**Background**

A national postal operator moves parcels through its sorting halls in plastic crates. Fixed conveyors feed the halls, and staff now push the crates between them on trolleys. The operator is tendering for a tote-carrying mobile robot with a powered roller deck, which takes a crate from one conveyor and hands it to another. It needs 200 robots a year.

**Goals**

- Carry one 600 x 400 mm crate of up to 36 kg.
- Drive at 1.8 m/s or more when laden.
- Move a crate from the deck's end to its middle within 3 s.
- Work four hours between charges at a mean draw of 150 W, and charge unattended. The charging post belongs to this contract.
- Stop from full speed within 3 m, also when power fails, with the crate still in place.

**Constraints**

- Conveyors hand over at 431 mm above the floor, ±3 mm, whether the robot is laden or empty. Under their ends, 100 mm is free.
- Their infrared ready-signal links sit 401 mm above the floor and 226 mm right of the lane's centre.
- The robot turns on the spot within a 1.0 m circle.
- No part stands higher than 550 mm, so that staff can lift crates over its side.
- Mass is at most 80 kg, the limit of the repair lifts.
- Floors are level, dry concrete with steps and dips of up to 5 mm. Printed codes, 30 mm square, mark the routes.
- Robots run at speed only inside a fence. At hand-loading places they move at 0.2 m/s and must stop on touching a person.
- ISO 3691-4 and EN 60204-1 apply.
- Motors, conveyor rollers and switching devices must have common standard mountings, because spares are tendered again every few years.
- Works cost should not exceed 12,000 euros, tooling included.

# The design

**What the crate and the floor ask for**

I allow 75 kg for the robot: 28 in bought units, 32 in steel, 8 in aluminium, 5 in plastics and rubber, 2 in screws and leads. So it weighs 111 kg laden, or 1,090 N. Accelerating or stopping at 1 m/s² takes 111 N, and when accelerating about 20 N of rolling drag comes on top. That is 66 N at each of two driven wheels. From 2.1 m/s such a stop takes 2.1 s and 2.2 m.

The crate weighs 353 N. The handover height must not change with this load, yet the driven wheels must keep their grip over 5 mm dips. These two demands settle the layout.

**Options weighed**

| Choice | Taken | Rejected | Why it loses |
|---|---|---|---|
| What is sprung | Driven axle | Castors | A castor that carries 170 N and may lose half over 5 mm needs 17 N/mm; a crate over one pair then sinks the deck 10 mm |
| Castor places | Pairs 120 mm apart | Pairs 300 mm apart | Each castor sweeps a 56 mm radius, which would cut the axle's pivots |
| Wheel drive | Servo motor with 15:1 gearhead | Gearless hub motor | It needs a 9.6 N m brake in the wheel; behind the gear 0.64 N m does the same |
| Roller drive | One motor roller, six belts | Seven motor rollers | One gives 2 N m where 0.7 is needed; six more motors and drivers only add cost |
| Outer shell | Thermoformed ABS | Injection moulding | A mould for a 772 x 536 mm shell cannot be paid back at 200 a year |
| Contact with people | Switch edge, low speed | Safety laser scanner | The fence makes the scanner's price avoidable |

**An axle that pushes down while the castors hold the height**

Four castors on a stiff frame fix the deck's height. Each is rated at 80 kg. The two driven wheels sit on arms that swing 225 mm ahead of the axle and 30 mm above the floor. At that height, driving and braking change a wheel's load by only 30/225, or 13%, of their force.

Each spring gives 112 N at 305 mm from the pivot: 112 x 305/225 = 152 N at the wheel. With about 50 N of its own weight, the wheel presses with 200 N. The 66 N then needs a friction of 0.33. Rubber stops allow 8 mm of wheel travel each way.

Castors so close to the centre line resist roll poorly. An aluminium bar, 60 x 15 mm, therefore ties the arms, so that the wheels on their 450 mm track hold the robot upright.

**Wheel drives, and room for the code reader**

Each 200 W motor gives 0.64 N m x 15 x 0.9 = 8.6 N m at the wheel, against 6.6 needed. At 3,000 rpm the 200 mm wheel runs at 2.1 m/s. A crossed roller bearing in the gearhead carries the wheel directly, on seven M5 screws and a dowel.

The gearhead's nose reaches into the dished hub. Motor and gearhead are 184 mm long, which leaves 74 mm between the motors. The code reader stands there, over the turning centre. Its base window shows about 60 mm of floor in the narrow direction, so a 30 mm code may lie 15 mm off centre while it is square to the robot, but only about 9 mm when turned by 45°.

**Seven rollers, one motor**

Rollers of 50 mm stand at 108 mm pitch. Five carry a centred crate, and three carry one that is half aboard. Moving the crate takes 353 N x 0.05 + 36 kg x 0.3 m/s² = 28 N, or 0.7 N m at the roller. Round belts link the rollers at one end. Three light beams watch the crate, and the rollers stop 40 mm after it breaks the last.

The rails are 420 mm apart inside. They are channels that open outward, so leads, ring nuts and switch contacts are fitted from the side before a cover closes them. Flat stop buttons and dome lamps on the rails keep the height down, where a signal mast would not.

**Pieces, materials and processes**

At 200 a year most pieces are cut and bent without dedicated tools.

| Pieces | Material | Process and what it asks |
|---|---|---|
| Base, bulkheads, ribs, bridges | Steel S235, 2 and 4 mm | Laser, bend, weld; dowel holes reamed after welding |
| Wheel arms, pivot blocks, camera mount | 6061-T6 | Milling; profiles cut from one side |
| Axle tie | 6061-T6 | Sawn flat bar; holes only in its ends |
| Wheel hubs, treads | 6061-T6, rubber | Turning; tread cured on |
| Pivot pins | Steel C45 | Turned, hardened, ground |
| Deck tray, rails | Steel DC01, 2 mm | Laser, bend; some of the rails' holes drilled after bending |
| Deck covers, finger plates | 5052-H32, 1.5 mm | Laser, bend |
| Shell | ABS, 3.5 mm | Thermoforming; 1° draft, wide screw holes under washers |
| Corner lenses | Polycarbonate | Injection moulding; 0.6° draft |
| Bumper carrier | 6063-T6 | Extruded channel, rolled |

Aluminium covers and finger plates save about 3 kg over steel: 0.38 m² x 1.5 mm x 5.17 g/cm³.

**Power, stopping and bought parts**

A 25.6 V, 30 Ah iron-phosphate pack holds 768 Wh; four hours at 150 W take 600. Two pads and a pilot contact at the rear charge it. The pilot lies 3 mm behind the pads, so it makes last and breaks first.

Stop buttons, bumper and the obstacle sensor's stop zone act on a safety relay. The roller supply opens at once and its 4 N m brake closes. The drives slow at 1 m/s², and after 2.5 s the relay removes their power. If all power fails, the wheel brakes give 2 x 96 N, or 1.7 m/s² laden.

Motors have the common 60 mm flange, idlers 11 mm hexagon shafts, the motor roller one such end and an M8 thread, and switching devices clip to 35 mm rail or sit in 8 and 22 mm panel holes.

**Leads that cross moving or removable parts**

Motor cables run in free loops from the swinging axle to the drives. The supply leads from the breakers follow saddles on the left rib and pass the front bulkhead in a grommet. Three M12 plugs with different pin patterns join deck and base, on loops long enough to lift the deck 120 mm and unplug it.

**Order of assembly and service**

1. Weld and coat the chassis; fit castors.
2. Bring in the right wheel drive from its side and the tie from the left; fit the right wheel and spring, then the left drive, wheel and spring.
3. Fit reader, charging port, electronics, battery and shelf.
4. Lower the shell and plug in its leads through the top hatch.
5. Build the deck on a bench, plug it in and fix it with four M8 bolts, reached through holes in the end finger plates.

The breakers and brake release sit behind a side window. Changing the battery means removing deck and shell, the price of a shell without a large door.

**Check against the brief**

| Target | Verdict |
|---|---|
| 600 x 400 mm crate, 36 kg | Size met: 420 mm between rails. Castors carry 690 N of the 3,140 N they are rated for; the deck is to be load-tested |
| 1.8 m/s | Met: 2.1 m/s |
| Crate centred in 3 s | To be timed with 36 kg: 672 mm at 0.3 m/s takes 2.2 s, or about 2.9 s with a start at 0.3 m/s² and a stop within 40 mm. That leaves little for belt slip and signal delay; a start at 0.5 m/s² would save 0.2 s |
| Four hours at 150 W; unattended charging | Four hours met by capacity; unattended charging still open, as the charging post is yet to be designed and docking to be tested |
| Stop in 3 m, crate in place | To be tested: 2.2 m plus reaction; on power failure 1.3 m laden, if the wheels find a friction of 0.51. A nearly empty crate then needs the most grip on the rollers, 0.28, as 192 N of brakes and 14 N of drag then slow only 75 kg. Plastic on bare steel gives about 0.2 to 0.3, so sleeved rollers or weaker wheel brakes must be worked out |
| Handover at 431 ±3 mm | 431 mm nominal; tolerances of castors, chassis and deck to be added up, and the height to be tested laden and empty |
| 100 mm under conveyors | Today's bumper stands 55 mm ahead of the deck, the rear button 46 mm behind; to be checked with the deeper switch edge |
| Link position | Met at the front, 401 mm up and 226 mm to the right; the rear has no link, so handovers with ready signals are made over the front end |
| 1.0 m turning circle | 0.91 m today, over the far rail's corners; to be checked with the deeper switch edge |
| 550 mm height | Met: 477 mm |
| 80 kg | Estimated 75 kg, to which an all-round switch edge adds 2 kg or more: today's, with its carrier, weighs 0.4 kg and covers a sixth of the way round; to be weighed with it |
| 5 mm steps and dips | 8 mm of axle travel; to be tested with a dip under one wheel, and starting with the castors against a step, which takes 345 N x 0.64 = 220 N, or a friction of 0.55 at the driven wheels |
| 30 mm codes | In view; reading to be tested |
| Stop on touch at 0.2 m/s | Missed in reverse and when turning, as only the front has a switch edge. Missed forward too: 20 mm of braking leaves 5 mm of the 25 mm rubber, or 25 ms, and the switch's travel, the relay and the squashed rubber need more |
| ISO 3691-4, EN 60204-1 | To be assessed |
| Standard mountings | Met for the parts named |
| 12,000 euros | Not costed, which must be done before release, tooling included; served by the formed shell, single motor roller and absent scanner |

Weak spots, all still open:

- Over a dip under one wheel, the tied axle rolls the chassis. With a crate aboard, that wheel loses half its load or more, and it may slip at full acceleration. Stronger springs or a gentler start have to be worked out.
- The sides and rear have no bumper or obstacle sensor. Reversing and turning rely on the fence, so hand-loading places need a lane that the robot can drive through forwards. Before release, a switch edge deeper than today's 25 mm must run all round, past the far rail's corners and the rear stop button but within the 1.0 m circle and the 100 mm under the conveyors, and its stop on touch must be tested. The model doesn't have this edge yet: it still shows only today's 25 mm one at the front.
- With a flat battery it takes about 206 N to push the empty robot against its brakes and drag. The brake release needs a feed from outside, which isn't in the model yet.
- Four different lens moulds, each for 200 pieces a year, are dear for what they make. Their cost is to be compared with that of lenses formed from sheet.

design.py (build123d, millimetres) builds the pieces and their assembly, and ends with product, the parts list, where each made piece names the folder of its shop programs. Its other words: bodies: what moves as one, the first standing still; joins: how the copies of a body hold; joints: a tree, each at 0 in the pose drawn; stops: copies that meet at the end of a range; couples: gears, screws, belts and cables; rolls: how it runs on the floor; springs: their two ends; cables: drawn only; order: each copy with the way it comes from, and how far; show: about six seconds of the product at work; along: threaded on before the wire is fixed; carries: the load of its use; yearly: how many are made in a year; spec: the ratings, loads, sizes and flows of such a product; drives: what moves each axis; tools: tool points with their payload. Part 1 of 4:

FILE: design.py
"""Tote-carrying mobile robot with a powered roller deck. +x is the bumper end, -y the right side."""

import functools
import math

from build123d import *


BOTH = (-1, 1)  # right and left, or rear and front
CORNERS = [(sx, sy) for sx in BOTH for sy in BOTH]
UP, DOWN = (0, 0, 1), (0, 0, -1)
ON_FLOOR = (Align.CENTER, Align.CENTER, Align.MIN)
HANGING = (Align.CENTER, Align.CENTER, Align.MAX)
CLEAR = {3: 3.4, 4: 4.5, 5: 5.5, 6: 6.6, 8: 9}  # clearance holes, ISO 273 medium
CLINCH = {3: 4.2, 4: 5.4, 5: 6.4, 6: 8.7}
THIN, SHEET, PLATE = 1.5, 2, 4  # sheet thicknesses; each is bent with an inside radius of its thickness
PANEL_HOLE = 22.3  # buttons and lamps, IEC 60947-5-1

# Shell
SHELL_L, SHELL_W, CORNER_R = 772, 536, 175  # at the skirt's edge
SKIRT_Z, SHELL_TOP, WALL = 34, 318, 3.5
DRAFT = 1  # the walls lean in to leave the forming tool
SHOULDER_IN, SHOULDER_UP, SHOULDER_R = 36, 22, 16
CORE_X, CORE_Y = SHELL_L / 2 - CORNER_R, SHELL_W / 2 - CORNER_R  # centres of the corners
HATCH, POST_WINDOW = (240, 300, 30), 62  # openings under the deck
SEAL_GAP, SEAL_W, SEAL_T = 2, 10, 6  # foam round those openings, squeezed by a third under the tray
SKIRT_SCREW_X, SKIRT_SCREW_Z, RIM_SCREW_Y = 143, 62, 135
SHELL_SCREW_HOLE, WASHER = 6, (12, 4.3, 1)  # ISO 7093 washers over wide holes, which take up the forming's tolerance
VENT_L, VENT_H, VENT_Z, VENT_TIP, VENT_SCREW_X = 232, 30, 247, 14, 124
MESH_L, MESH_H, MESH_T, MESH_HOLE, MESH_PITCH, MESH_COUNT = 266, 44, 1, 3.5, 5, (45, 6)
RECESS, RECESS_Z = (112, 58, 6), 128
CONTROL_Y, CONTROL_Z, RESET_Y, RESET_Z, RESET_HOLE = 78, 232, -39, 243, 8.2
SENSOR_SLOT, SENSOR_Z = (52, 24, 8), 150
BREAKER_WINDOW, BREAKER_X, BREAKER_Z = (78, 52, 6), -175, 160  # in the left side, for isolator and brake release

# Corner lights; angles run from the end of the robot round to its side
LIGHT_Z, LIGHT_H, LIGHT_HALF, LIGHT_WAY = 255, 19, 93, 39  # the window is cut square to LIGHT_WAY
LEG_W, LEG_Z, LEG_SCREW_Z = 19, 148, 195
LENS_T, LENS_PLAY, LENS_ROOT, LENS_DRAFT, LENS_FLANGE = 3, 0.2, 120, 0.6, (220, 287)
REAR_LENS_SCREWS = [(29, 282), (57, 282), (29, 226), (57, 226), (2, LEG_SCREW_Z), (18, LEG_SCREW_Z)]  # angle, height
FRONT_LENS_SCREWS = [(30, 282), (8, 282), (30, 228), (8, 228)]
LED_BOARD, LED_BOARD_OUT, LED_PITCH, LED_POST_U, LED_POST_Z = (180, 34), 118, 18, 48, 270
LEG_BOARD, LEG_BOARD_U, LEG_BOARD_Z, LEG_BOARD_HOLES = (34, 90), 73, 192, [(11, -30), (11, 30)]
BOARD_T, SHEET_PILOT = 1.6, 2.2
LED_POST_PILOT = 2.5  # for a 2.9 tapping screw in polycarbonate

# Bumper
BUMPER_Z, CARRIER_H, CARRIER_D, CARRIER_T, CARRIER_LIP, CARRIER_ARC = 61, 26, 16, 2, 2, 54
EDGE_H, EDGE_OUT, EDGE_ARC = 38, 41, 33
BUMPER_SCREW_Y, BUMPER_SCREW_ARC, BUMPER_LEAD_ARC, BUMPER_LEAD_HOLE = 45, 26, 50, 12
BUMPER_BEAM_H, BUMPER_BEAM_ARC, BUMPER_NOTCH = 36, 40, 14

# Welded chassis
BASE_Z, BASE_INSET = 40, 10
FLOOR_Z = BASE_Z + PLATE
BULKHEAD_X, BULKHEAD_HALF, BULKHEAD_FLANGE = 158, 157, 30
FEED_Y, FEED_Z, FEED_GROMMET = 133, 192, 20  # where the supply leads pass a bulkhead
SKIRT_BRACKET_W, SKIRT_BRACKET_TOP, SKIRT_FOOT_Y, SKIRT_FOOT_HOLES, SKIRT_SLOT = 34, 74, 238, 18, 5
BREAKER_PLATE, BREAKER_RAIL, BREAKER_RAIL_HOLES = (104, 108), 100, 70
RIM_Z = SHELL_TOP - WALL
RIB_Y, RIB_TOP, RIB_FLANGE, RIB_WINDOW_TOP = 110, 214, 28, 176
POST_X, POST_Y, POST, POST_WALL = 270, 150, 25, 2
CASTOR_X, CASTOR_Y = 250, 60  # in pairs near the centre line, where the skirt hides them
CASTOR_D, CASTOR_W, CASTOR_H, CASTOR_TRAIL, CASTOR_PLATE, CASTOR_PLATE_T, CASTOR_HOLES = 63, 25, 88, 24, 70, 2.5, 52
CASTOR_OPENINGS = {-1: (120, 320, 20), 1: (120, 240, 20)}
BRIDGE_SPAN, BRIDGE_W, BRIDGE_NOTCH = 130, 344, (248, 135)
BRIDGE_TOP = CASTOR_H + PLATE
CAP_T, CAP_L, CAP_W, CAP_OFFSET, DECK_DOWEL_X = 8, 46, 33, 5, 20
DECK_Z = 322

# Wheels and their drives
WHEEL_D, WHEEL_W, TRACK, TREAD_R = 200, 50, 450, 5
AXLE_Z = WHEEL_D / 2
HUB_D, HUB_DISH, HUB_WEB, HUB_BORE = 156, 144, (18, 28), 18
OUTPUT_D, OUTPUT_PCD, OUTPUT_PILOT, OUTPUT_DOWEL_IN = 40, 31.5, 3, 6  # ISO 9409-1-31.5: a 5 mm dowel, and M5 at the other seven places of its 45 degree grid
DOWEL_HOLE, DOWEL_MOUTH = 5, 5.6  # H7, in flange and hub; the hub's is countersunk
DOWEL_L, DOWEL_NOSE_L, DOWEL_PRESS, DOWEL_PLAY, DOWEL_LEAD = 12, 5, 0.03, 0.1, 0.5  # the wheel's stepped dowel
NOSE_D, NOSE_L, OUTPUT_L, GEAR_FLANGE_D, GEAR_FLANGE_T, GEAR_PCD, GEAR_BACK = 64, 54, 61, 92, 10, 78, 18
RATIO = 15
MOTOR_SQUARE, MOTOR_PILOT, MOTOR_PCD, MOTOR_SHAFT, MOTOR_FLANGE = 60, 50, 70, 14, 7  # 60 mm servo flange
STATOR_L, BRAKE_L, ENCODER_L, ROTOR_D = 55, 28, 22, 30

# Suspension. The pivot lies far ahead and low, so that driving and braking change a wheel's load by only 13% of their force.
ARM_Y, ARM_T, ARM_RING, ARM_BOSS, TAIL_H, TAIL_END, ARM_BLEND = 175, 30, 48, 11, 16, 98, 9
KNEE_X, KNEE_Z = 178, (58, 86)  # here the arm dips through the base plate
PIVOT_X, PIVOT_Z, PIN_D, PIN_PLAY, PIN_HEAD = 225, 30, 12, 0.03, (18, 3)
PIVOT_OPENING, PIVOT_OPENING_X = (60, 66, 5), 217
BUSH_D, BUSH_L, BUSH_FLANGE = 14, 12, (20, 1)
CLEVIS_L, CLEVIS_GAP, CLEVIS_LUG, CLEVIS_TIP, CLEVIS_ROOM, CLEVIS_H = 34, 32.8, 10, 10, 21, 31
CLEVIS_SPAN, CLEVIS_FOOT, CLEVIS_HOLES = 96, 12, (22, 82)
CLEVIS_W = CLEVIS_GAP + 2 * CLEVIS_LUG
CLIP_GROOVE, CLIP_T = 10, 1.2  # DIN 6799
ROD_X, ROD_D, ROD_THREAD_IN, ROD_SHOULDER_Z, ROD_TOP = -80, 10, 12, 168, 192
ROD_SLOT = (20, 13)  # the tail swings fore and aft as it rises, and stays clear of the rod with either stop squeezed
TAIL_TRAVEL, STOP_D, STOP_T = 11, 20, 6  # 11 mm at the rod is 8 mm at the wheel
STOP_POST_H = AXLE_Z - TAIL_H / 2 - TAIL_TRAVEL - STOP_T - FLOOR_Z
SPRING_D, SPRING_WIRE, SPRING_COILS, SPRING_FITTED, SPRING_FREE = 30, 3, 9, 65, 89  # 112 N, about 200 N at the wheel with its own weight
SPRING_Z, SEAT_T = AXLE_Z + TAIL_H / 2, 4
SEAT_NOSE = SPRING_FITTED - TAIL_TRAVEL - STOP_T
ARM_SWING = 2
TIE, TIE_X, TIE_Z = (60, 15), 85, 82  # joins the arms, so that the wheels hold the robot level
TIE_HOLES, TIE_THREAD, TIE_DOWELS, TIE_DOWEL = 18, 17, 46, (6, 45)
TIE_L = 2 * ARM_Y - ARM_T

BATTERY, BATTERY_X = (150, 240, 140), -CASTOR_X  # on the rear bridge
BATTERY_PLUG, BATTERY_PLUG_X, BATTERY_PLUG_PITCH = (30, 26, 18), -40, 50
CRADLE_PLAY, CRADLE_LIP, CRADLE_HOLES, MAT_T = 1, 28, (100, 120), 6
STRAP_X, STRAP_W, STRAP_Y, STRAP_FOOT = -215, 40, 137, 24
PAD, PAD_Y, PAD_SQUEEZE = (36, 40, 12), 95, 3.5
BATTERY_Z = BRIDGE_TOP + SHEET + MAT_T
BATTERY_TOP = BATTERY_Z + BATTERY[2]
STRAP_TOP = BATTERY_TOP + PAD[2] - PAD_SQUEEZE + SHEET
BLOCK, BLOCK_X, POCKET_DEPTH, BLOCK_HOLES = (140, 84, 22), -357, 12, (126, 68)
CONTACT_D, CONTACT_T, CONTACT_Y, CONTACT_STUD = 34, 5, 25, 28
PILOT_D, PILOT_T, PILOT_UP, PILOT_STUD = 12, 2, 19, 23  # 3 mm behind the pads, so that it makes last and breaks first
PORT_FOOT, PORT_SCREW = 19, (10, 45)

# Code reader, obstacle sensor and electrics
MOUNT_L, MOUNT_W, MOUNT_H, MOUNT_SPAN, MOUNT_ROOF, MOUNT_SCREW_Y, LENS_HOLE = 100, 50, 68, 72, 8, 16, 22
MOUNT_X = (MOUNT_L + MOUNT_SPAN) / 4
READER, READER_HOLES, SPACER_H = (44, 44, 45), 30, 6
RING_BOARD, POLARISER = (66, 48), (42, 42, 2)
PANE, PANE_OPENING = (68, 48, 3), (56, 36)
EYE, EYE_X, EYE_FOOT, EYE_HOLES = (24, 46, 30), 352, 26, 30
PANEL_L, PANEL_W, PANEL_T, PANEL_X = 162, 266, 3, 254
DAMPER, DAMPER_X, DAMPER_Y = 15, (222, 298), 124
PANEL_Z = BRIDGE_TOP + DAMPER
PANEL_TOP = PANEL_Z + PANEL_T
DRIVE, DRIVE_X, DRIVE_Y, DRIVE_HOLES, DRIVE_PLUG_PITCH, DRIVE_PLUG_H = (36, 96, 88), 195, 64, 110, 18, 10
DIN_X, DIN_L, DIN_SCREW_Y = 290, 232, 90  # EN 60715 top-hat rail, 35 x 7.5
DIN_H, DIN_HALF, DIN_SHOULDER, DIN_ROW, DIN_TERMINAL, DIN_ENTRY = 88, 40, 22, 32, 4, 55
DIN_PLACES = {"block": 88, "contactor": (51, 13), "converter": -32, "relay": -81.5, "end clamp": (111, -109)}
BREAKER_PLACES = {"main": 19, "roller": -9, "release": -28, "end clamp": (42, -42)}  # along their own rail
SHELF_L, SHELF_HALF, SHELF_WIDE, SHELF_END, SHELF_WALL, SHELF_SCREW = 220, 240, 140, 80, 70, (92, 126)
SHELF_TOP = RIB_TOP + SHEET
CONTROLLER, CONTROLLER_HOLES, STANDOFF_H, STANDOFF_D = (150, 100), (140, 90), 8, 4.2
SOCKETS = {  # on the controller board
    "rear right light": (-67, -33), "rear stop": (-67, -20), "reset": (-67, -7), "ring light": (-67, 4), "battery": (-67, 18), "rear left light": (-67, 33),
    "front right light": (67, -33), "supply": (67, -19), "drives": (67, -2), "obstacle": (67, 16), "front left light": (67, 33),
    "fan": (26, -42), "bumper": (48, -42), "buzzer": (-52, 42), "computer": (-36, 42), "power switch": (-20, 42), "deck": (0, 40), "relay": (40, 42)}
LIGHT_SOCKET, RING_SOCKET = (70, 10), (-27, 0)
COMPUTER, COMPUTER_Y, COMPUTER_HOLES = (120, 80, 32), 100, 134
RADIO, RADIO_Y, RADIO_HOLES = (56, 40, 18), 188, 68
TRAY_CLIP_Y, STRAP_CLIP_Y, RIB_CLIP_X = (-10, -110), 100, (75, 45)
SHELL_CLIP_X, SHELL_CLIP_Y, REAR_CLIP_X, WALL_CLIP = (135, 190), 185, -305, (190, 180)
FAN, FAN_T, FAN_HOLES, FAN_Z, BUZZER_HOLES = 60, 15, 50, 253, 40

# Deck
TRAY_L, TRAY_W, TRAY_H, TRAY_R, TRAY_FLANGE_Y = 672, 472, 34, 10, 257
BEARER, BEARER_X = (52, 444, 16), 280  # carries the tray's sides to the posts
RAIL_Z, RAIL_TOP, RAIL_IN, RAIL_OUT, RAIL_LIP = DECK_Z + TRAY_H, 442, 210, 260, 20
FITTING_Y = 239  # of the buttons, lamps and socket on the rails
DECK_HALF, COVER_Z, COVER_FLAT, COVER_END_Y, FAR_END = 372, 352, 338, 242, 362
COVER_SCREWS = [(x, z) for x in (-325, 0, 325) for z in (365, 431)]
RAIL_SCREW_X, RAIL_SCREW_Y = (-300, -100, 100, 300), 246
RAIL_GROMMETS, RAIL_GROMMET_Y, RAIL_GROMMET = {-1: (-162, -80, 45, 162, 235), 1: (-235, -162, 235)}, 224, 16
DECK_PORTS, DECK_PORT_HOLE = {"service": -36, "signal": 0, "power": 36}, 16.2  # M12 sockets in the tray's floor, IEC 61076-2
ROLLER_D, ROLLER_WALL, ROLLER_PITCH, ROLLER_Z, ROLLER_HALF = 50, 1.5, 108, 406, 208
ROLLER_X = [k * ROLLER_PITCH for k in range(-3, 4)]
IDLER_X = [x for x in ROLLER_X if x]
GAP_X = [x + ROLLER_PITCH / 2 for x in ROLLER_X[:-1]]
HEAD_L, GROOVES, GROOVE_FLOOR, GROOVE_R, BELT_D = 40, (9, 25), 38, 3, 5
HEX, HEX_PLAY, ROLLER_FLOAT, SHAFT_OUT, SHAFT_THREAD, ROLLER_BRAKE = 11, 0.2, 0.3, 9, 18, (42, 15, 30)
TORQUE_PLATE, TORQUE_HOLES = (76, 26), 62
FINGER_W, FINGER_Z, FINGER_SIDE, FINGER_TAB, FINGER_SCREW, ACCESS_HOLE = 52, 420, 20, (36, 26), (10, 403), 30
STOP_X, SOCKET_X, BEAM_X = 307, -200, (-260, 0, 260)
BRACKET_H, BEAM_Z = 22, 454
EYE_BRACKET_L, EYE_BRACKET_Y, EYE_FOOT_END = 52, 231, 4  # set back, as are the reflectors, so that a crate's body passes when its foot runs along a rail
BRACKET_SCREW_X, BRACKET_SCREW_Y = {-1: (-20, -2), 1: (-12, 12)}, 249
PHOTO_EYE, PHOTO_EYE_HOLES, PLUG_X = (34, 12, 19), (-18, 3), 17
REFLECTOR, REFLECTOR_Y, REFLECTOR_HOLES = (36, 4, 20), 234, 28
LINK_Y, LINK_Z, LINK_HOLES = -226, 401, 46
CARD, CARD_Y, CARD_HOLES = (110, 60, 22), -110, 124
HUB_BOX, HUB_BOX_Y, HUB_BOX_HOLES = (130, 50, 20), 100, 144


def at(point, way=UP, along=None):
    """A place whose z axis points the given way."""
    along = along or ((0, 1, 0) if abs(way[0]) > 0.9 else (1, 0, 0))
    return Plane(point, Vector(along) - Vector(way).normalized() * Vector(along).dot(Vector(way).normalized()), way).location


def wall_r(z):
    """Outside radius of the shell's corners at a height."""
    return CORNER_R - (z - SKIRT_Z) * math.tan(math.radians(DRAFT))


def on_wall(x, y, angle, z, out=0.0):
    """A place on the shell's wall, reached from (x, y) along a compass angle; z is the wall's normal, x runs level."""
    c, s, lean = math.cos(math.radians(angle)), math.sin(math.radians(angle)), math.radians(DRAFT)
    normal = Vector(c * math.cos(lean), s * math.cos(lean), math.sin(lean))
    return Plane(Vector(x + wall_r(z) * c, y + wall_r(z) * s, z) + normal * out, (-s, c, 0), normal).location


def compass(sx, sy, angle):
    """The compass angle of a direction in one of the four corners."""
    return math.degrees(math.atan2(sy * math.sin(math.radians(angle)), sx * math.cos(math.radians(angle))))


def on_corner(sx, sy, angle, z, out=0.0):
    return on_wall(sx * CORE_X, sy * CORE_Y, compass(sx, sy, angle), z, out)


def on_side(sy, x, z, out=0.0):
    return on_wall(x, sy * CORE_Y, 90 * sy, z, out)


def on_end(sx, y, z, out=0.0):
    return on_wall(sx * CORE_X, y, 90 - 90 * sx, z, out)


def rounded(points):
    """A face through corners (x, y) or (x, y, radius)."""
    turn = sum(a[0] * b[1] - b[0] * a[1] for a, b in zip(points, [*points[1:], points[0]]))
    with BuildSketch() as shape:
        Polygon(*[p[:2] for p in (points if turn > 0 else points[::-1])], align=None)
        for x, y, *radius in points:
            if radius and radius[0]:
                fillet(shape.vertices().sort_by_distance((x, y, 0))[0], radius[0])
    return shape.sketch


def bent(points, t, radii=None):
    """The section of bent sheet: one face runs through the points, and the metal lies to its left."""
    line = [Vector(*p) for p in points]
    ways = [(b - a).normalized() for a, b in zip(line, line[1:])]
    lefts = [Vector(-w.Y, w.X) for w in ways]
    face, back = [], []
    for k, p in enumerate(line):
        a, b = lefts[max(k - 1, 0)], lefts[min(k, len(lefts) - 1)]
        q, near, far = p + (a + b) * (t / (1 + a.dot(b))), 0, 0
        if 0 < k < len(ways):
            r = radii[k - 1] if radii else t
            near, far = (r + t, r) if a.cross(b).Z > 0 else (r, r + t)
        face.append((p.X, p.Y, near))
        back.append((q.X, q.Y, far))
    return rounded(face + back[::-1])


def grid(length, width):
    return [(sx * length / 2, sy * width / 2) for sx, sy in CORNERS]


def circle_of(diameter, count, start=0):
    return [(diameter / 2 * math.cos(a), diameter / 2 * math.sin(a)) for a in (math.radians(start + 360 * k / count) for k in range(count))]


def tangent(centre, radius, point, side):
    """Where a line from a point touches a circle; side 1 lies counter-clockwise of the point."""
    x, y = point[0] - centre[0], point[1] - centre[1]
    angle = math.atan2(y, x) + side * math.acos(radius / math.hypot(x, y))
    return centre[0] + radius * math.cos(angle), centre[1] + radius * math.sin(angle)


# ---------------------------------------------------------------- shell and what it carries


def shell_body(inset=0.0, bottom=SKIRT_Z):
    """The solid inside the shell's outer face, or inside a face that lies deeper by inset."""
    knee = SHELL_TOP - SHOULDER_UP
    slope, lean = math.atan2(SHOULDER_UP, SHOULDER_IN), math.radians(DRAFT)
    knee_z = knee - inset * (math.cos(lean) - math.sin(slope)) / math.cos(slope + lean)
    profile = rounded([
        (0, bottom),
        (wall_r(bottom) - inset / math.cos(lean), bottom),
        (wall_r(knee_z) - inset / math.cos(lean), knee_z, SHOULDER_R - inset),
        (wall_r(knee) - SHOULDER_IN - inset * math.tan(slope / 2), SHELL_TOP - inset, SHOULDER_R - inset),
        (0, SHELL_TOP - inset),
    ])
    with BuildPart() as body:
        with Locations((0, 0, bottom)):
            Box(2 * CORE_X, 2 * CORE_Y, SHELL_TOP - inset - bottom, align=ON_FLOOR)
        for k, (sx, sy) in enumerate([(1, 1), (-1, 1), (-1, -1), (1, -1)]):
            start = Pos(sx * CORE_X, sy * CORE_Y) * Rot(0, 0, 90 * k) * Plane.XZ.location
            extrude(start * profile, 2 * (CORE_X if k % 2 else CORE_Y))
            revolve(start * profile, Axis((sx * CORE_X, sy * CORE_Y, 0), UP), 90)
    return body.part


def vent_outline():
    x, z, tip = VENT_L / 2, VENT_H / 2, VENT_TIP
    return rounded([(x + 2, 0, 9), (x - tip, z, 12), (tip - x, z, 12), (-x - 2, 0, 9), (tip - x, -z, 12), (x - tip, -z, 12)])


def light_outline(leg, less=0.0):
    """A corner window, drawn against the height; the leg drops at its -x end."""
    half, top, low, r = LIGHT_HALF - less, LIGHT_Z + LIGHT_H / 2 - less, LIGHT_Z - LIGHT_H / 2 + less, 8 - less
    if not leg:
        return rounded([(half, low, r - 2), (half, top, r - 2), (-half, top, r - 2), (-half, low, r - 2)])
    inner, foot = LEG_W - LIGHT_HALF - less, LEG_Z + less
    return rounded([(half, low, r), (half, top, r), (-half, top, 4.5 - less), (-half, foot, r), (inner, foot, r), (inner, low, 12 + less)])


def light_plane(sx, sy, out=0.0):
    """The upright plane through a corner's centre that faces along the light's way."""
    a = math.radians(compass(sx, sy, LIGHT_WAY))
    return Plane((sx * CORE_X + out * math.cos(a), sy * CORE_Y + out * math.sin(a), 0), (-math.sin(a), math.cos(a), 0), (math.cos(a), math.sin(a), 0))


def handed(outline, sx, sy):
    return outline if sx * sy > 0 else outline.mirror(Plane.YZ)


def light_window(sx, sy, less=0.0):
    return handed(light_outline(sx < 0, less), sx, sy)


def lens_screws(sx, sy, out=0.0):
    return [on_corner(sx, sy, a, z, out) for a, z in (REAR_LENS_SCREWS if sx < 0 else FRONT_LENS_SCREWS)]


def bumper_screws(out=0.0):
    return [*(on_end(1, sy * BUMPER_SCREW_Y, BUMPER_Z, out) for sy in BOTH), *(on_corner(1, sy, BUMPER_SCREW_ARC, BUMPER_Z, out) for sy in BOTH)]


SKIRT_SCREWS = [on_side(sy, sx * SKIRT_SCREW_X, SKIRT_SCREW_Z) for sx, sy in CORNERS]
RIM_SCREWS = [Pos(sx * SKIRT_SCREW_X, sy * RIM_SCREW_Y, SHELL_TOP) for sx, sy in CORNERS]
VENT_SCREWS = [on_side(sy, sx * VENT_SCREW_X, VENT_Z) for sy in BOTH for sx in BOTH]
POST_WINDOWS = grid(2 * (POST_X + CAP_OFFSET), 2 * POST_Y)
SHELL_HOLES = [
    *((place, SHELL_SCREW_HOLE) for place in SKIRT_SCREWS + RIM_SCREWS),
    *((place, 5) for place in bumper_screws()),
    *((place, CLEAR[4]) for place in VENT_SCREWS),
    *((place, 3.8) for sx, sy in CORNERS for place in lens_screws(sx, sy)),
    *((on_end(-1, sy * CONTROL_Y, CONTROL_Z), PANEL_HOLE) for sy in BOTH),
    (on_end(-1, RESET_Y, RESET_Z), RESET_HOLE),
    (on_corner(1, -1, BUMPER_LEAD_ARC, BUMPER_Z), BUMPER_LEAD_HOLE + 6),
]


def make_shell():
    """Thermoformed in a hollow tool, with a plug that evens the wall; then routed and drilled."""
    with BuildPart() as shell:
        add(shell_body())
        add(shell_body(WALL, SKIRT_Z - 1), mode=Mode.SUBTRACT)
        with BuildSketch(Plane.XY.offset(SHELL_TOP)):  # hatch and post windows
            RectangleRounded(*HATCH)
            with Locations(*POST_WINDOWS):
                Circle(POST_WINDOW / 2)
        extrude(amount=-2 * WALL, mode=Mode.SUBTRACT)
        extrude(Plane.XZ * Pos(0, VENT_Z) * vent_outline(), SHELL_W, both=True, mode=Mode.SUBTRACT)
        for sx, size, z in ((-1, RECESS, RECESS_Z), (1, SENSOR_SLOT, SENSOR_Z)):
            with BuildSketch(Plane.YZ), Locations((0, z)):
                RectangleRounded(*size)
            extrude(amount=sx * SHELL_L, mode=Mode.SUBTRACT)
        with BuildSketch(Plane.XZ), Locations((BREAKER_X, BREAKER_Z)):
            RectangleRounded(*BREAKER_WINDOW)
        extrude(amount=-SHELL_W, mode=Mode.SUBTRACT)
        for sx, sy in CORNERS:
            plane = light_plane(sx, sy, CORNER_R / 2)
            extrude(plane * light_window(sx, sy), CORNER_R, dir=plane.z_dir, mode=Mode.SUBTRACT)
        for d in sorted({d for _, d in SHELL_HOLES}):
            with Locations(*(place for place, size in SHELL_HOLES if size == d)):
                Hole(d / 2, 2 * WALL)
    return shell.part


def make_hatch_seal():
    length, width, corner = HATCH
    with BuildPart() as seal:
        with BuildSketch():
            for by, mode in ((SEAL_GAP + SEAL_W, Mode.ADD), (SEAL_GAP, Mode.SUBTRACT)):
                RectangleRounded(length + 2 * by, width + 2 * by, corner + by, mode=mode)
        extrude(amount=SEAL_T)
    return seal.part


def make_post_seal():
    return tube(POST_WINDOW + 2 * (SEAL_GAP + SEAL_W), POST_WINDOW + 2 * SEAL_GAP, SEAL_T)


def corner_band(outer, inner, z0, z1, start, end):
    """A strip that follows a corner's wall between two depths under the outer face. y is up, and the angles turn from z toward x."""
    section = rounded([(wall_r(z0) - inner, z0), (wall_r(z0) - outer, z0), (wall_r(z1) - outer, z1), (wall_r(z1) - inner, z1)])
    with BuildPart() as band:
        revolve(Rot(0, min(start, end), 0) * Plane.ZY.location * section, Axis.Y, abs(end - start))
    return band.part


LENS_SEAT = WALL + 0.05
LENS_BACK = LENS_SEAT + LENS_T


def lens_holes(sx, sy):
    return [light_plane(sx, sy).location.inverse() * place for place in lens_screws(sx, sy)]


def flange_outline(leg):
    half, (low, top) = LIGHT_HALF + 5, LENS_FLANGE
    inner, foot, tab = LEG_W - LIGHT_HALF + 22, LEG_Z - 8, half + 9
    rest = [(-half, LEG_SCREW_Z + 9, 2), (-tab, LEG_SCREW_Z + 9, 4), (-tab, LEG_SCREW_Z - 9, 4), (-half, LEG_SCREW_Z - 9, 2), (-half, foot, 6), (inner, foot, 6), (inner, low, 6)]
    return rounded([(half, low, 6), (half, top, 6), (-half, top, 6), *(rest if leg else [(-half, low, 6)])])


def lens_moulding(sx, sy):
    """A light's opal diffuser: its face fills the window and its flange lies behind the shell. The origin is the corner's centre, and z faces out."""
    def layer(outline, outer, inner, draft):
        with BuildPart() as strip:
            extrude(Pos(0, 0, LENS_ROOT) * outline, CORNER_R - LENS_ROOT, dir=UP, taper=draft)
            add(corner_band(outer, inner, LEG_Z - 15, LENS_FLANGE[1] + 5, -50, 50), mode=Mode.INTERSECT)
        return strip.part

    posts, foot = [(side * LED_POST_U, LED_POST_Z) for side in BOTH], LED_BOARD_OUT + BOARD_T
    posts += [(sx * sy * (u - LEG_BOARD_U), LEG_BOARD_Z + z) for u, z in LEG_BOARD_HOLES if sx < 0]
    with BuildPart() as part:
        add(layer(handed(flange_outline(sx < 0), sx, sy), LENS_SEAT, LENS_BACK, -LENS_DRAFT))
        add(layer(light_window(sx, sy, LENS_PLAY), 0, WALL + 1, LENS_DRAFT))
        add(layer(light_window(sx, sy, LENS_PLAY + LENS_T), LENS_SEAT + 0.25, LENS_BACK + 1, LENS_DRAFT), mode=Mode.SUBTRACT)  # cored out
        for u, z in posts:  # for the LED boards
            with Locations((u, z, foot)):
                Cone(2.8, 3.2, math.sqrt((wall_r(z) - WALL - 1.6) ** 2 - u**2) - foot, align=ON_FLOOR)
                Cone(LED_POST_PILOT / 2 + 0.05, LED_POST_PILOT / 2 - 0.05, 10, align=ON_FLOOR, mode=Mode.SUBTRACT)
    return part.part


def lens(sx, sy):
    with BuildPart() as part:
        add(lens_moulding(sx, sy))
        with Locations(*lens_holes(sx, sy)):
            Hole(CLEAR[3] / 2, LENS_BACK + 1)
    return part.part


def make_rear_right_lens():
    return lens(-1, -1)


def make_rear_left_lens():
    return lens(-1, 1)


def make_front_right_lens():
    return lens(1, -1)


def make_front_left_lens():
    return lens(1, 1)


def board(size, holes, window=0.0, thickness=BOARD_T):
    with BuildPart() as part:
        with BuildSketch():
            RectangleRounded(*size, 3)
            with Locations(*holes):
                Circle(1.6, mode=Mode.SUBTRACT)
            if window:
                Circle(window / 2, mode=Mode.SUBTRACT)
        extrude(amount=thickness)
    return part.part


LED_BOARD_HOLES = [(side * LED_POST_U, LED_BOARD[1] / 2 - 5) for side in BOTH]


def make_light_board():
    return board(LED_BOARD, LED_BOARD_HOLES)


def make_leg_light_board():
    return board(LEG_BOARD, LEG_BOARD_HOLES)


def mesh_holes():
    """Staggered rows; the odd ones are shifted by half a pitch."""
    (across, rows), rise = MESH_COUNT, round(MESH_PITCH * math.sin(math.radians(60)), 1)
    return [((i - (across - 1) / 2 + (j % 2) / 2 - 0.25) * MESH_PITCH, (j - (rows - 1) / 2) * rise) for j in range(rows) for i in range(across)]


def make_mesh():
    holes = [Pos(*p) * Wire.make_circle(MESH_HOLE / 2) for p in mesh_holes()] + [Pos(side * VENT_SCREW_X, 0) * Wire.make_circle(CLEAR[4] / 2) for side in BOTH]
    with BuildPart() as mesh:
        extrude(Face(Wire.make_rect(MESH_L, MESH_H), holes), MESH_T, dir=UP)
    return mesh.part


def round_the_front(section, arc):
    """A section (x is the distance from the corners' centres) led along the front, and round both corners by arc."""
    with BuildPart() as part:
        extrude(Pos(0, CORE_Y) * Plane.XZ.location * section, 2 * CORE_Y, dir=(0, -1, 0))
        revolve(Pos(0, CORE_Y) * Plane.XZ.location * section, Axis((0, CORE_Y, 0), UP), arc)
        revolve(Pos(0, -CORE_Y) * Plane.XZ.location * section, Axis((0, -CORE_Y, 0), DOWN), arc)
    return part.part


CARRIER_R = round(wall_r(BUMPER_Z - CARRIER_H / 2), 1)
CARRIER_HALF = [(0, CARRIER_H / 2), (CARRIER_D, CARRIER_H / 2), (CARRIER_D, CARRIER_H / 2 - CARRIER_T - CARRIER_LIP), (CARRIER_D - CARRIER_T, CARRIER_H / 2 - CARRIER_T - CARRIER_LIP),
                (CARRIER_D - CARRIER_T, CARRIER_H / 2 - CARRIER_T), (CARRIER_T, CARRIER_H / 2 - CARRIER_T)]
CARRIER_SECTION = CARRIER_HALF + [(x, -z) for x, z in CARRIER_HALF[::-1]]


def on_carrier(y, angle, out=0.0):
    """A place on the carrier's back, in its own coordinates."""
    c, s = math.cos(math.radians(angle)), math.sin(math.radians(angle))
    return at(((CARRIER_R + out) * c, y + (CARRIER_R + out) * s, 0), (c, s, 0), UP)


CARRIER_SCREWS = [*((sy * BUMPER_SCREW_Y, 0) for sy in BOTH), *((sy * CORE_Y, sy * BUMPER_SCREW_ARC) for sy in BOTH)]
CARRIER_HOLES = [*((place, CLEAR[4]) for place in CARRIER_SCREWS), ((-CORE_Y, -BUMPER_LEAD_ARC), BUMPER_LEAD_HOLE)]


def make_bumper_carrier():
    """A lipped aluminium channel, rolled to the shell's front."""
    with BuildPart() as carrier:
        add(round_the_front(Pos(CARRIER_R, 0) * rounded(CARRIER_SECTION), CARRIER_ARC))
        for place, d in CARRIER_HOLES:
            with Locations(on_carrier(*place)):
                Hole(d / 2, 2 * CARRIER_T)
    return carrier.part


def make_bumper_edge():
    """Rubber switch edge; its barbed foot snaps behind the carrier's lips."""
    neck, lip = CARRIER_H / 2 - CARRIER_T - CARRIER_LIP, CARRIER_D - CARRIER_T
    half = [(lip - 7, neck - 2), (lip, neck + 0.8), (lip, neck), (CARRIER_D, neck), (CARRIER_D, EDGE_H / 2, 3), (EDGE_OUT, EDGE_H / 2, 17)]
    with BuildSketch() as section:
        add(rounded(half + [(x, -z, *r) for x, z, *r in half[::-1]]))
    return round_the_front(Pos(CARRIER_R, 0) * section.sketch, EDGE_ARC)


# ---------------------------------------------------------------- welded chassis

CLEVIS_SCREWS = [(PIVOT_X + x, sy * ARM_Y + y) for sy in BOTH for x, y in grid(*CLEVIS_HOLES)]
CLEVIS_DOWELS = [(PIVOT_X, sy * ARM_Y + side * CLEVIS_HOLES[1] / 2) for sy in BOTH for side in BOTH]
SKIRT_FOOT_SCREWS = [(sx * SKIRT_SCREW_X + side * SKIRT_FOOT_HOLES / 2, sy * SKIRT_FOOT_Y) for sx, sy in CORNERS for side in BOTH]
CASTOR_SCREWS = [(x, sy * CASTOR_Y + y) for sy in BOTH for x, y in grid(CASTOR_HOLES, CASTOR_HOLES)]  # about a bridge's middle
CRADLE_SCREWS = [(BATTERY_X + x, y) for x, y in grid(*CRADLE_HOLES)]
STRAP_SCREWS = [(STRAP_X, sy * STRAP_Y) for sy in BOTH]
DAMPER_PLACES = [(x, sy * DAMPER_Y) for x in DAMPER_X for sy in BOTH]
MOUNT_SCREWS = grid(2 * MOUNT_X, 2 * MOUNT_SCREW_Y)
MOUNT_DOWELS = [(sx * MOUNT_X, 0) for sx in BOTH]
PORT_SCREWS = [(BLOCK_X - PORT_SCREW[0], sy * PORT_SCREW[1]) for sy in BOTH]
EYE_SCREWS = [(EYE_X - EYE_FOOT + 10, sy * EYE_HOLES / 2) for sy in BOTH]
EARTH_SCREW = (-100, 0)


def make_base_plate():
    with BuildPart() as plate:
        with BuildSketch():
            RectangleRounded(SHELL_L - 2 * BASE_INSET, SHELL_W - 2 * BASE_INSET, CORNER_R - BASE_INSET)
            wheel, ring, inner, edge = WHEEL_D / 2 - 5, ARM_RING - 3, (TRACK - WHEEL_W) / 2 - 6, SHELL_W / 2
            half = [(wheel, edge), (wheel, inner, 6), (ring, inner, 6), (ring, ARM_Y - ARM_T, 6)]
            for sy in BOTH:  # notches for the wheels and the arms' rings
                add(rounded([(x, sy * y, *r) for x, y, *r in half] + [(-x, sy * y, *r) for x, y, *r in half[::-1]]), mode=Mode.SUBTRACT)
            RectangleRounded(*PANE_OPENING, 5, mode=Mode.SUBTRACT)
            for side in BOTH:
                with Locations((side * CASTOR_X, 0)):
                    RectangleRounded(*CASTOR_OPENINGS[side], mode=Mode.SUBTRACT)
                with Locations((PIVOT_OPENING_X, side * ARM_Y)):
                    RectangleRounded(*PIVOT_OPENING, mode=Mode.SUBTRACT)
            with Locations(*SKIRT_FOOT_SCREWS):
                SlotCenterToCenter(SKIRT_SLOT, CLEAR[4], 90, mode=Mode.SUBTRACT)
            for points, d in (
                (CLEVIS_SCREWS, CLEAR[6]),
                ([(ROD_X, sy * ARM_Y) for sy in BOTH], CLEAR[8]),
                (MOUNT_SCREWS, CLEAR[5]),
                (MOUNT_DOWELS + CLEVIS_DOWELS, 5.1),
                (PORT_SCREWS + EYE_SCREWS, CLEAR[4]),
                ([EARTH_SCREW], 4),
            ):
                with Locations(*points):
                    Circle(d / 2, mode=Mode.SUBTRACT)
        extrude(amount=PLATE)
    return plate.part


def make_bulkhead():
    """Stands across the base between the wheel arms; its flange carries the shell's top. The web starts at x = 0 and the flange points to -x."""
    top = RIM_Z - FLOOR_Z
    with BuildPart() as bulkhead:
        extrude(Plane.XZ * bent([(SHEET, 0), (SHEET, top), (-BULKHEAD_FLANGE, top)], SHEET), BULKHEAD_HALF, both=True)
        with BuildSketch(Plane.YZ):
            with Locations((0, 85)):  # ways for the motor cables and the harnesses
                RectangleRounded(170, 120, 15)
            with Locations((0, 209)):
                RectangleRounded(250, 82, 15)
            with Locations(*((sy * FEED_Y, FEED_Z - FLOOR_Z) for sy in BOTH)):
                Circle(FEED_GROMMET / 2)
        extrude(amount=SHEET, mode=Mode.SUBTRACT)
        with Locations(*((SKIRT_SCREW_X - BULKHEAD_X, sy * RIM_SCREW_Y, top) for sy in BOTH)):
            Hole(CLINCH[4] / 2, 2 * SHEET)
    return bulkhead.part


SKIRT_GRIP = WALL + 0.05


def make_skirt_bracket():
    """Slides in the base plate's slots until it lies on the skirt, whatever the wall's thickness; its foot is tightened last, from below."""
    wall = [(CORE_Y + wall_r(z) - SKIRT_GRIP, z - FLOOR_Z) for z in (FLOOR_Z, SKIRT_BRACKET_TOP)]
    with BuildPart() as bracket:
        extrude(Plane.YZ * bent([(SKIRT_FOOT_Y - 10, 0), *wall], SHEET), SKIRT_BRACKET_W / 2, both=True)
        with Locations(Pos(0, 0, -FLOOR_Z) * on_side(1, 0, SKIRT_SCREW_Z, -SKIRT_GRIP), *((side * SKIRT_FOOT_HOLES / 2, SKIRT_FOOT_Y, SHEET) for side in BOTH)):
            Hole(CLINCH[4] / 2, 2 * SHEET)
    return bracket.part


def make_bumper_beam():
    """Rolled round the base plate's front edge. It stands 2 mm behind the skirt and takes a blow on the bumper; the carrier's nuts lie in its notches."""
    inner = CORNER_R - BASE_INSET
    with BuildPart() as beam:
        add(round_the_front(rounded([(inner, 0), (inner + PLATE, 0), (inner + PLATE, BUMPER_BEAM_H), (inner, BUMPER_BEAM_H)]), BUMPER_BEAM_ARC))
        with Locations(*(Pos(0, y, BUMPER_Z - BASE_Z - BUMPER_NOTCH / 2) * Rot(0, 0, angle) * Pos(inner, 0) for y, angle in CARRIER_SCREWS)):
            Box(4 * PLATE, BUMPER_NOTCH, BUMPER_BEAM_H, align=ON_FLOOR, mode=Mode.SUBTRACT)
    return beam.part


def make_breaker_plate():
    """Stands on the rear bridge against the bulkhead's edge, and holds the breakers behind their window. y = 0 is its foot."""
    with BuildPart() as plate:
        with BuildSketch():
            Rectangle(*BREAKER_PLATE, align=(Align.CENTER, Align.MIN))
            with Locations(*((side * BREAKER_RAIL_HOLES / 2, BREAKER_Z - BRIDGE_TOP) for side in BOTH)):
                Circle(CLINCH[4] / 2, mode=Mode.SUBTRACT)
        extrude(amount=SHEET)
    return plate.part


def make_rib():
    """Ties the bulkheads together and carries the shelf; the motor and the axle tie pass through its window."""
    top, wide, tie = RIB_TOP - FLOOR_Z, TIE_X + TIE[0] / 2 + 8, TIE_Z - FLOOR_Z
    half = [(50, 12, 15), (wide, tie - TIE[1], 8), (wide, tie + TIE[1], 8), (50, RIB_WINDOW_TOP - FLOOR_Z, 15)]
    with BuildPart() as rib:
        with BuildSketch(Plane.XZ):
            with Locations((0, (top - 14) / 2)):
                Rectangle(2 * BULKHEAD_X, top - 14)
            add(rounded(half + [(-x, z, r) for x, z, r in half[::-1]]), mode=Mode.SUBTRACT)
        extrude(amount=-SHEET)
        extrude(Plane.YZ * bent([(RIB_FLANGE, top), (0, top), (0, top - 20)], SHEET), SHELF_L / 2, both=True)
        with Locations(*((sx * SHELF_SCREW[0], SHELF_SCREW[1] - RIB_Y, top) for sx in BOTH)):
            Hole(CLINCH[4] / 2, 2 * SHEET)
    return rib.part


def bridge(middle, threads):
    """Spans an opening in the base; two castors hang under it and two posts stand on it."""
    half, top = BRIDGE_SPAN / 2 + PLATE, BRIDGE_TOP - FLOOR_Z
    with BuildPart() as part:
        extrude(Plane.XZ * bent([(half, 0), (half, top), (-half, top), (-half, 0)], PLATE), BRIDGE_W / 2, both=True)
        with Locations(*((x, y, top) for x, y in CASTOR_SCREWS)):
            Hole(CLINCH[6] / 2, 2 * PLATE)
        with Locations(*((x - middle, y, top) for x, y in threads)):
            Hole(2, 2 * PLATE)
    return part.part


def make_rear_bridge():
    return bridge(-CASTOR_X, CRADLE_SCREWS + STRAP_SCREWS)


def make_front_bridge():
    """Its rear corners are notched for the wheel arms and their pivot blocks."""
    x, y = BRIDGE_NOTCH
    with BuildPart() as part:
        add(bridge(CASTOR_X, DAMPER_PLACES))
        with BuildSketch(), Locations(*((x - CASTOR_X - BRIDGE_SPAN / 2, sy * (y + BRIDGE_SPAN / 2)) for sy in BOTH)):
            RectangleRounded(BRIDGE_SPAN, BRIDGE_SPAN, 6)
        extrude(amount=BRIDGE_TOP, mode=Mode.SUBTRACT)
    return part.part


POST_L = DECK_Z - CAP_T - BRIDGE_TOP


def make_post():
    with BuildPart() as post:
        with BuildSketch():
            RectangleRounded(POST, POST, 2 * POST_WALL)
            RectangleRounded(POST - 2 * POST_WALL, POST - 2 * POST_WALL, POST_WALL, mode=Mode.SUBTRACT)
        extrude(amount=POST_L)
    return post.part


def make_post_cap():
    with BuildPart() as cap:
        with BuildSketch():
            with Locations((CAP_OFFSET + 1, 0)):
                RectangleRounded(CAP_L, CAP_W, 6)
            Circle(4, mode=Mode.SUBTRACT)
            with Locations((DECK_DOWEL_X, 0)):
                Circle(3, mode=Mode.SUBTRACT)
        extrude(amount=CAP_T)
    return cap.part


def make_castor_plate():
    """The fixed part of a swivel castor: plate, upper race and king pin."""
    with BuildPart() as plate:
        with BuildSketch():
            RectangleRounded(CASTOR_PLATE, CASTOR_PLATE, 6)
            with GridLocations(CASTOR_HOLES, CASTOR_HOLES, 2, 2):
                Circle(CLEAR[6] / 2, mode=Mode.SUBTRACT)
        extrude(amount=-CASTOR_PLATE_T)
        revolve(Plane.XZ * rounded([(0, -2), (17, -2), (21, -6.9), (5, -6.9), (5, -14.1), (8, -14.1), (6, -16), (0, -16)]), Axis.Z)
    return plate.part


CASTOR_AXLE = (-CASTOR_TRAIL, 0, CASTOR_D / 2 - CASTOR_H)


def make_castor_fork():
    leg = CASTOR_W / 2 + 4.5
    with BuildPart() as fork:
        extrude(Plane.YZ * bent([(leg, -CASTOR_H), (leg, -11.5), (-leg, -11.5), (-leg, -CASTOR_H)], 2.5), CASTOR_D, both=True)
        with BuildSketch(Plane.XZ):
            add(rounded([(22, -10), (-22, -10), (-CASTOR_TRAIL - 10, CASTOR_AXLE[2] - 9, 8), (-CASTOR_TRAIL + 8, CASTOR_AXLE[2] - 9, 8), (22, -20)]))
        extrude(amount=CASTOR_W, both=True, mode=Mode.INTERSECT)
        with Locations((0, 0, -11.5)):
            Cone(23, 21, 4.5, align=ON_FLOOR)
            Hole(5.05, 5)
        with Locations(at(CASTOR_AXLE, (0, 1, 0))):
            Cylinder(4, 2 * leg + 1)
        for sy in BOTH:  # riveted ends of the axle
            with Locations(at((CASTOR_AXLE[0], sy * leg, CASTOR_AXLE[2]), (0, sy, 0))):
                Cone(6.5, 5, 2, align=ON_FLOOR)
    return fork.part


def make_castor_wheel():
    with BuildPart() as wheel:
        with Locations(at(CASTOR_AXLE, (0, 1, 0))):
            Cylinder(CASTOR_D / 2, CASTOR_W)
        fillet(wheel.edges().filter_by(GeomType.CIRCLE), 4)
        with Locations(at(CASTOR_AXLE, (0, 1, 0))):
            Cylinder(8, CASTOR_W + 3.6)
            Hole(4.05)
    return wheel.part


# ---------------------------------------------------------------- suspension

ARM_PIVOT = (PIVOT_X, PIVOT_Z - AXLE_Z)
ARM_TIE_HOLES, ARM_TIE_DOWELS = ([(TIE_X + side * pitch / 2, TIE_Z - AXLE_Z) for side in BOTH] for pitch in (TIE_HOLES, TIE_DOWELS))


def arm_outline():
    """Ring, knee, pivot boss and spring tail, about the axle."""
    low, high = ((KNEE_X, z - AXLE_Z) for z in KNEE_Z)
    with BuildSketch() as outline:
        Circle(ARM_RING)
        with Locations(ARM_PIVOT):
            Circle(ARM_BOSS)
        add(rounded([tangent((0, 0), ARM_RING, low, -1), (*low, 20), tangent(ARM_PIVOT, ARM_BOSS, low, 1), tangent(ARM_PIVOT, ARM_BOSS, high, -1), (*high, 30), tangent((0, 0), ARM_RING, high, 1)]))
        with Locations((-TAIL_END / 2, 0)):
            RectangleRounded(TAIL_END, TAIL_H, 3)
        fillet([v for v in outline.vertices() if abs(abs(v.Y) - TAIL_H / 2) < 0.01 and -ARM_RING < v.X < 0], ARM_BLEND)
    return outline.sketch


def make_wheel_arm():
    """Drawn flat: z is the axle. The same piece serves both sides."""
    with BuildPart() as arm:
        extrude(arm_outline(), ARM_T / 2, both=True)
        Hole(NOSE_D / 2)
        with Locations(ARM_PIVOT):
            Hole(BUSH_D / 2)
        chamfer([e for e in arm.edges().filter_by(GeomType.CIRCLE) if e.is_closed], 0.5)
        with Locations(*circle_of(GEAR_PCD, 4)):
            Hole(CLEAR[5] / 2)
        with BuildSketch(Plane.XZ), Locations((ROD_X, 0)):
            SlotOverall(*ROD_SLOT)
        extrude(amount=TAIL_H, both=True, mode=Mode.SUBTRACT)
        with Locations(*ARM_TIE_HOLES):
            Hole(CLEAR[6] / 2)
        with Locations(*ARM_TIE_DOWELS):
            Hole(TIE_DOWEL[0] / 2)
    return arm.part


def make_axle_tie():
    with BuildPart() as tie:
        Box(*TIE, TIE_L, align=ON_FLOOR)
        with Locations((0, 0, 0), (0, 0, TIE_L)):
            with GridLocations(TIE_HOLES, 0, 2, 1):
                Hole(3, TIE_THREAD)
            with GridLocations(TIE_DOWELS, 0, 2, 1):
                Hole(TIE_DOWEL[0] / 2, TIE_THREAD)
    return tie.part


def clevis_outline():
    """An arch over the arm, with a foot on each side; its lugs hang through the base plate."""
    tip, foot, out, gap = PIVOT_Z - CLEVIS_TIP - FLOOR_Z, CLEVIS_SPAN / 2, CLEVIS_W / 2, CLEVIS_GAP / 2
    half = [(gap, CLEVIS_ROOM, 5.5), (gap, tip, 1), (out, tip, 1), (out, 0, 5.5), (foot, 0, 1), (foot, CLEVIS_FOOT, 1), (out, CLEVIS_FOOT, 5.5), (out, CLEVIS_H, 4)]
    return rounded(half + [(-x, y, r) for x, y, r in half[::-1]])


def make_pivot_block():
    """Drawn as it is milled: its feet are the face y = 0, and the pin lies along x."""
    with BuildPart() as block:
        extrude(clevis_outline(), CLEVIS_L / 2, both=True)
        with Locations(at((0, PIVOT_Z - FLOOR_Z, 0), (1, 0, 0))):
            Hole(PIN_D / 2)
        with Locations(*(at((y, 0, x), (0, -1, 0)) for x, y in grid(*CLEVIS_HOLES))):
            Hole(3, CLEVIS_FOOT + 1)
        with Locations(*(at((side * CLEVIS_HOLES[1] / 2, 0, 0), (0, -1, 0)) for side in BOTH)):
            Hole(2.5, CLEVIS_FOOT + 1)
    return block.part


PIN_GROOVE = CLEVIS_W + 0.2
PIN_L = PIN_GROOVE + CLIP_T + 3

def make_pivot_pin():
    r, groove = (PIN_D - PIN_PLAY) / 2, PIN_GROOVE + CLIP_T + 0.05
    with BuildPart() as pin:
        revolve(Plane.XZ * rounded([(0, -PIN_HEAD[1]), (PIN_HEAD[0] / 2, -PIN_HEAD[1]), (PIN_HEAD[0] / 2, 0), (r, 0), (r, PIN_GROOVE), (CLIP_GROOVE / 2, PIN_GROOVE),
                                    (CLIP_GROOVE / 2, groove), (r, groove), (r, PIN_L - 0.8), (r - 0.8, PIN_L), (0, PIN_L)]), Axis.Z)
    return pin.part


def tube(outer, inner, length):
    with BuildPart() as part:
        Cylinder(outer / 2, length, align=ON_FLOOR)
        Hole(inner / 2)
    return part.part


def make_pivot_bush():
    with BuildPart() as bush:
        Cylinder(BUSH_FLANGE[0] / 2, BUSH_FLANGE[1], align=ON_FLOOR)
        Cylinder(BUSH_D / 2, BUSH_L - BUSH_FLANGE[1], align=HANGING)
        Hole(PIN_D / 2 + 0.01)
    return bush.part


def make_stop_post():
    return tube(STOP_D, 8, STOP_POST_H)


def make_rubber_stop():
    return tube(STOP_D, ROD_D + 0.4, STOP_T)


ROD_Z = FLOOR_Z + STOP_POST_H
ROD_PLAIN, ROD_L, RELIEF = ROD_SHOULDER_Z - ROD_Z, ROD_TOP - ROD_Z, (6.2, 2.5)


def make_guide_rod():
    """M8 at both ends, each with a relief groove (DIN 76); the lower end is set with thread lock."""
    neck, wide = RELIEF[0] / 2, RELIEF[1]
    with BuildPart() as rod:
        revolve(Plane.XZ * rounded([(0, -ROD_THREAD_IN), (3, -ROD_THREAD_IN), (4, 1 - ROD_THREAD_IN), (4, -wide), (neck, -wide), (neck, 0), (ROD_D / 2, 0), (ROD_D / 2, ROD_PLAIN),
                                    (neck, ROD_PLAIN), (neck, ROD_PLAIN + wide), (4, ROD_PLAIN + wide), (4, ROD_L - 1), (3, ROD_L), (0, ROD_L)]), Axis.Z)
        with Locations(at((0, 0, ROD_PLAIN - 10), (0, 1, 0))):  # for a tommy bar
            Hole(1.5)
    return rod.part


def make_spring():
    """Drawn as the room that its coils take up"""
    return tube(SPRING_D, SPRING_D - 2 * SPRING_WIRE, SPRING_FITTED)


def make_spring_seat():
    """Takes the spring's top; its nose guides the coils and carries the bump stop."""
    with BuildPart() as seat:
        Cylinder(SPRING_D / 2 + 1, SEAT_T, align=ON_FLOOR)
        Cylinder(STOP_D / 2, SEAT_NOSE, align=HANGING)
        chamfer(seat.edges().group_by(Axis.Z)[0], 1)
        Hole(ROD_D / 2 + 0.15)
    return seat.part


# ---------------------------------------------------------------- wheel drive: z runs outward along the axle from the arm's inner face

KEY = (5, 2, 14)  # DIN 6885 key: width, height over the shaft, length
MOTOR_SHAFT_L = 25
OUTPUT_DOWEL, *OUTPUT_SCREWS = circle_of(OUTPUT_PCD, 8)


def make_gearhead_housing():
    """Flange, nose and ring gear"""
    with BuildPart() as housing:
        Cylinder(GEAR_FLANGE_D / 2, GEAR_FLANGE_T, align=HANGING)
        with BuildSketch(Plane.XY.offset(-GEAR_BACK)):
            RectangleRounded(MOTOR_SQUARE, MOTOR_SQUARE, 3)
        extrude(amount=GEAR_BACK - GEAR_FLANGE_T)
        Cylinder(NOSE_D / 2 - 0.015, NOSE_L, align=ON_FLOOR)
        chamfer(housing.edges().group_by(Axis.Z)[-1], 1)
        revolve(Plane.XZ * rounded([(0, -GEAR_BACK), (MOTOR_PILOT / 2, -GEAR_BACK), (MOTOR_PILOT / 2, 4 - GEAR_BACK), (13.05, 4 - GEAR_BACK), (13.05, 6), (15.5, 6), (15.5, 12), (25, 12), (25, 37), (28, 37),
                                    (28, 47), (26, 47), (26, NOSE_L), (0, NOSE_L)]), Axis.Z, mode=Mode.SUBTRACT)
        with Locations(*circle_of(GEAR_PCD, 4)):
            Hole(2.5, GEAR_FLANGE_T)
        with Locations((0, 0, -GEAR_BACK)), Locations(*circle_of(MOTOR_PCD, 4, 45)):
            Hole(2, 12)
    return housing.part


def make_gearhead_bearing():
    return tube(56, OUTPUT_D + 0.06, 10)


def make_gearhead_seal():
    return tube(52, OUTPUT_D + 0.06, 6)


def make_gearhead_carrier():
    """Output flange, carrier and its three planets; of the two stages only this one is drawn"""
    with BuildPart() as carrier:
        revolve(Plane.XZ * rounded([(0, 31), (24, 31), (24, 36.9), (OUTPUT_D / 2 - 0.015, 36.9), (OUTPUT_D / 2 - 0.015, OUTPUT_L - 0.5), (OUTPUT_D / 2 - 0.5, OUTPUT_L), (0, OUTPUT_L)]), Axis.Z)
        with Locations((0, 0, 31)), PolarLocations(15.5, 3):
            Cylinder(3, 18.8, align=HANGING)
        with Locations((0, 0, 15)), PolarLocations(15.5, 3):
            Cylinder(9.2, 15, align=ON_FLOOR)
        with Locations((0, 0, OUTPUT_L)):
            with Locations(*OUTPUT_SCREWS):
                Hole(2.5, 12)
            with Locations(OUTPUT_DOWEL):
                Hole(DOWEL_HOLE / 2, OUTPUT_DOWEL_IN)
    return carrier.part


def make_gearhead_sun():
    """Input coupling and sun pinion"""
    with BuildPart() as sun:
        revolve(Plane.XZ * rounded([(MOTOR_SHAFT / 2, 4.5 - GEAR_BACK), (13, 4.5 - GEAR_BACK), (13, 6.1), (15, 6.1), (15, 11.8), (6, 11.8), (6, 30.9), (0, 30.9),
                                    (0, MOTOR_SHAFT_L + 1 - GEAR_BACK), (MOTOR_SHAFT / 2, MOTOR_SHAFT_L + 1 - GEAR_BACK)]), Axis.Z)
        with Locations((0, 0, -GEAR_BACK)):
            Box(MOTOR_SHAFT / 2 + KEY[1] + 0.3, KEY[0], MOTOR_SHAFT_L + 1, align=(Align.MIN, Align.CENTER, Align.MIN), mode=Mode.SUBTRACT)
    return sun.part


def motor_section():
    with BuildSketch() as section:
        Rectangle(MOTOR_SQUARE, MOTOR_SQUARE)
        with Locations(*grid(MOTOR_SQUARE, MOTOR_SQUARE)):
            RectangleRounded(21, 21, 5, mode=Mode.SUBTRACT)  # the driver reaches the flange screws along these
    return section.sketch


def make_motor_stator():
    """z = 0 is the flange's face"""
    with BuildPart() as stator:
        with BuildSketch():
            RectangleRounded(MOTOR_SQUARE, MOTOR_SQUARE, 3)
            with Locations(*circle_of(MOTOR_PCD, 4, 45)):
                Circle(CLEAR[4] / 2, mode=Mode.SUBTRACT)
        extrude(amount=-MOTOR_FLANGE)
        extrude(motor_section(), STATOR_L, dir=DOWN)
        Cylinder(MOTOR_PILOT / 2 - 0.015, 3, align=ON_FLOOR)
        Hole(MOTOR_SHAFT / 2 + 0.03)
        with Locations((0, 0, -MOTOR_FLANGE)):
            Cylinder(ROTOR_D / 2 + 0.4, STATOR_L - MOTOR_FLANGE - 5, align=HANGING, mode=Mode.SUBTRACT)
    return stator.part


def make_motor_rotor():
    with BuildPart() as rotor:
        with Locations((0, 0, MOTOR_SHAFT_L)):
            Cylinder(MOTOR_SHAFT / 2, MOTOR_SHAFT_L + STATOR_L + BRAKE_L + 10, align=HANGING)
        with Locations((0, 0, -MOTOR_FLANGE - 0.1)):
            Cylinder(ROTOR_D / 2, STATOR_L - MOTOR_FLANGE - 5.2, align=HANGING)
        with Locations((0, 0, -STATOR_L - 10)):  # brake disc
            Cylinder(20, 3, align=HANGING)
        with Locations((0, 0, -STATOR_L - BRAKE_L - 6)):  # code disc
            Cylinder(16, 1, align=HANGING)
        with Locations((0, 0, MOTOR_SHAFT_L - 3)):
            Box(MOTOR_SHAFT / 2 + KEY[1], KEY[0], KEY[2], align=(Align.MIN, Align.CENTER, Align.MAX))
    return rotor.part


GLAND_TOP = MOTOR_SQUARE / 2 + 14


def motor_end(length, room, start, deep, bore):
    """A section of the motor's body with a room for a disc, and a cable gland on top."""
    with BuildPart() as part:
        extrude(motor_section(), length, dir=DOWN)
        with BuildSketch(Plane(at((0, MOTOR_SQUARE / 2, -length / 2), (0, 1, 0)))):
            RegularPolygon(7.5, 6, major_radius=False)
        extrude(amount=5)
        with Locations(at((0, MOTOR_SQUARE / 2, -length / 2), (0, 1, 0))):
            Cylinder(6.5, GLAND_TOP - MOTOR_SQUARE / 2, align=ON_FLOOR)
        Hole(MOTOR_SHAFT / 2 + 0.5, bore)
        with Locations((0, 0, -start)):
            Cylinder(room / 2, deep, align=HANGING, mode=Mode.SUBTRACT)
    return part.part


def make_motor_brake():
    return motor_end(BRAKE_L, 42, 9.7, 3.6, BRAKE_L)


def make_motor_encoder():
    return motor_end(ENCODER_L, 44, 2, ENCODER_L - 5, 3)
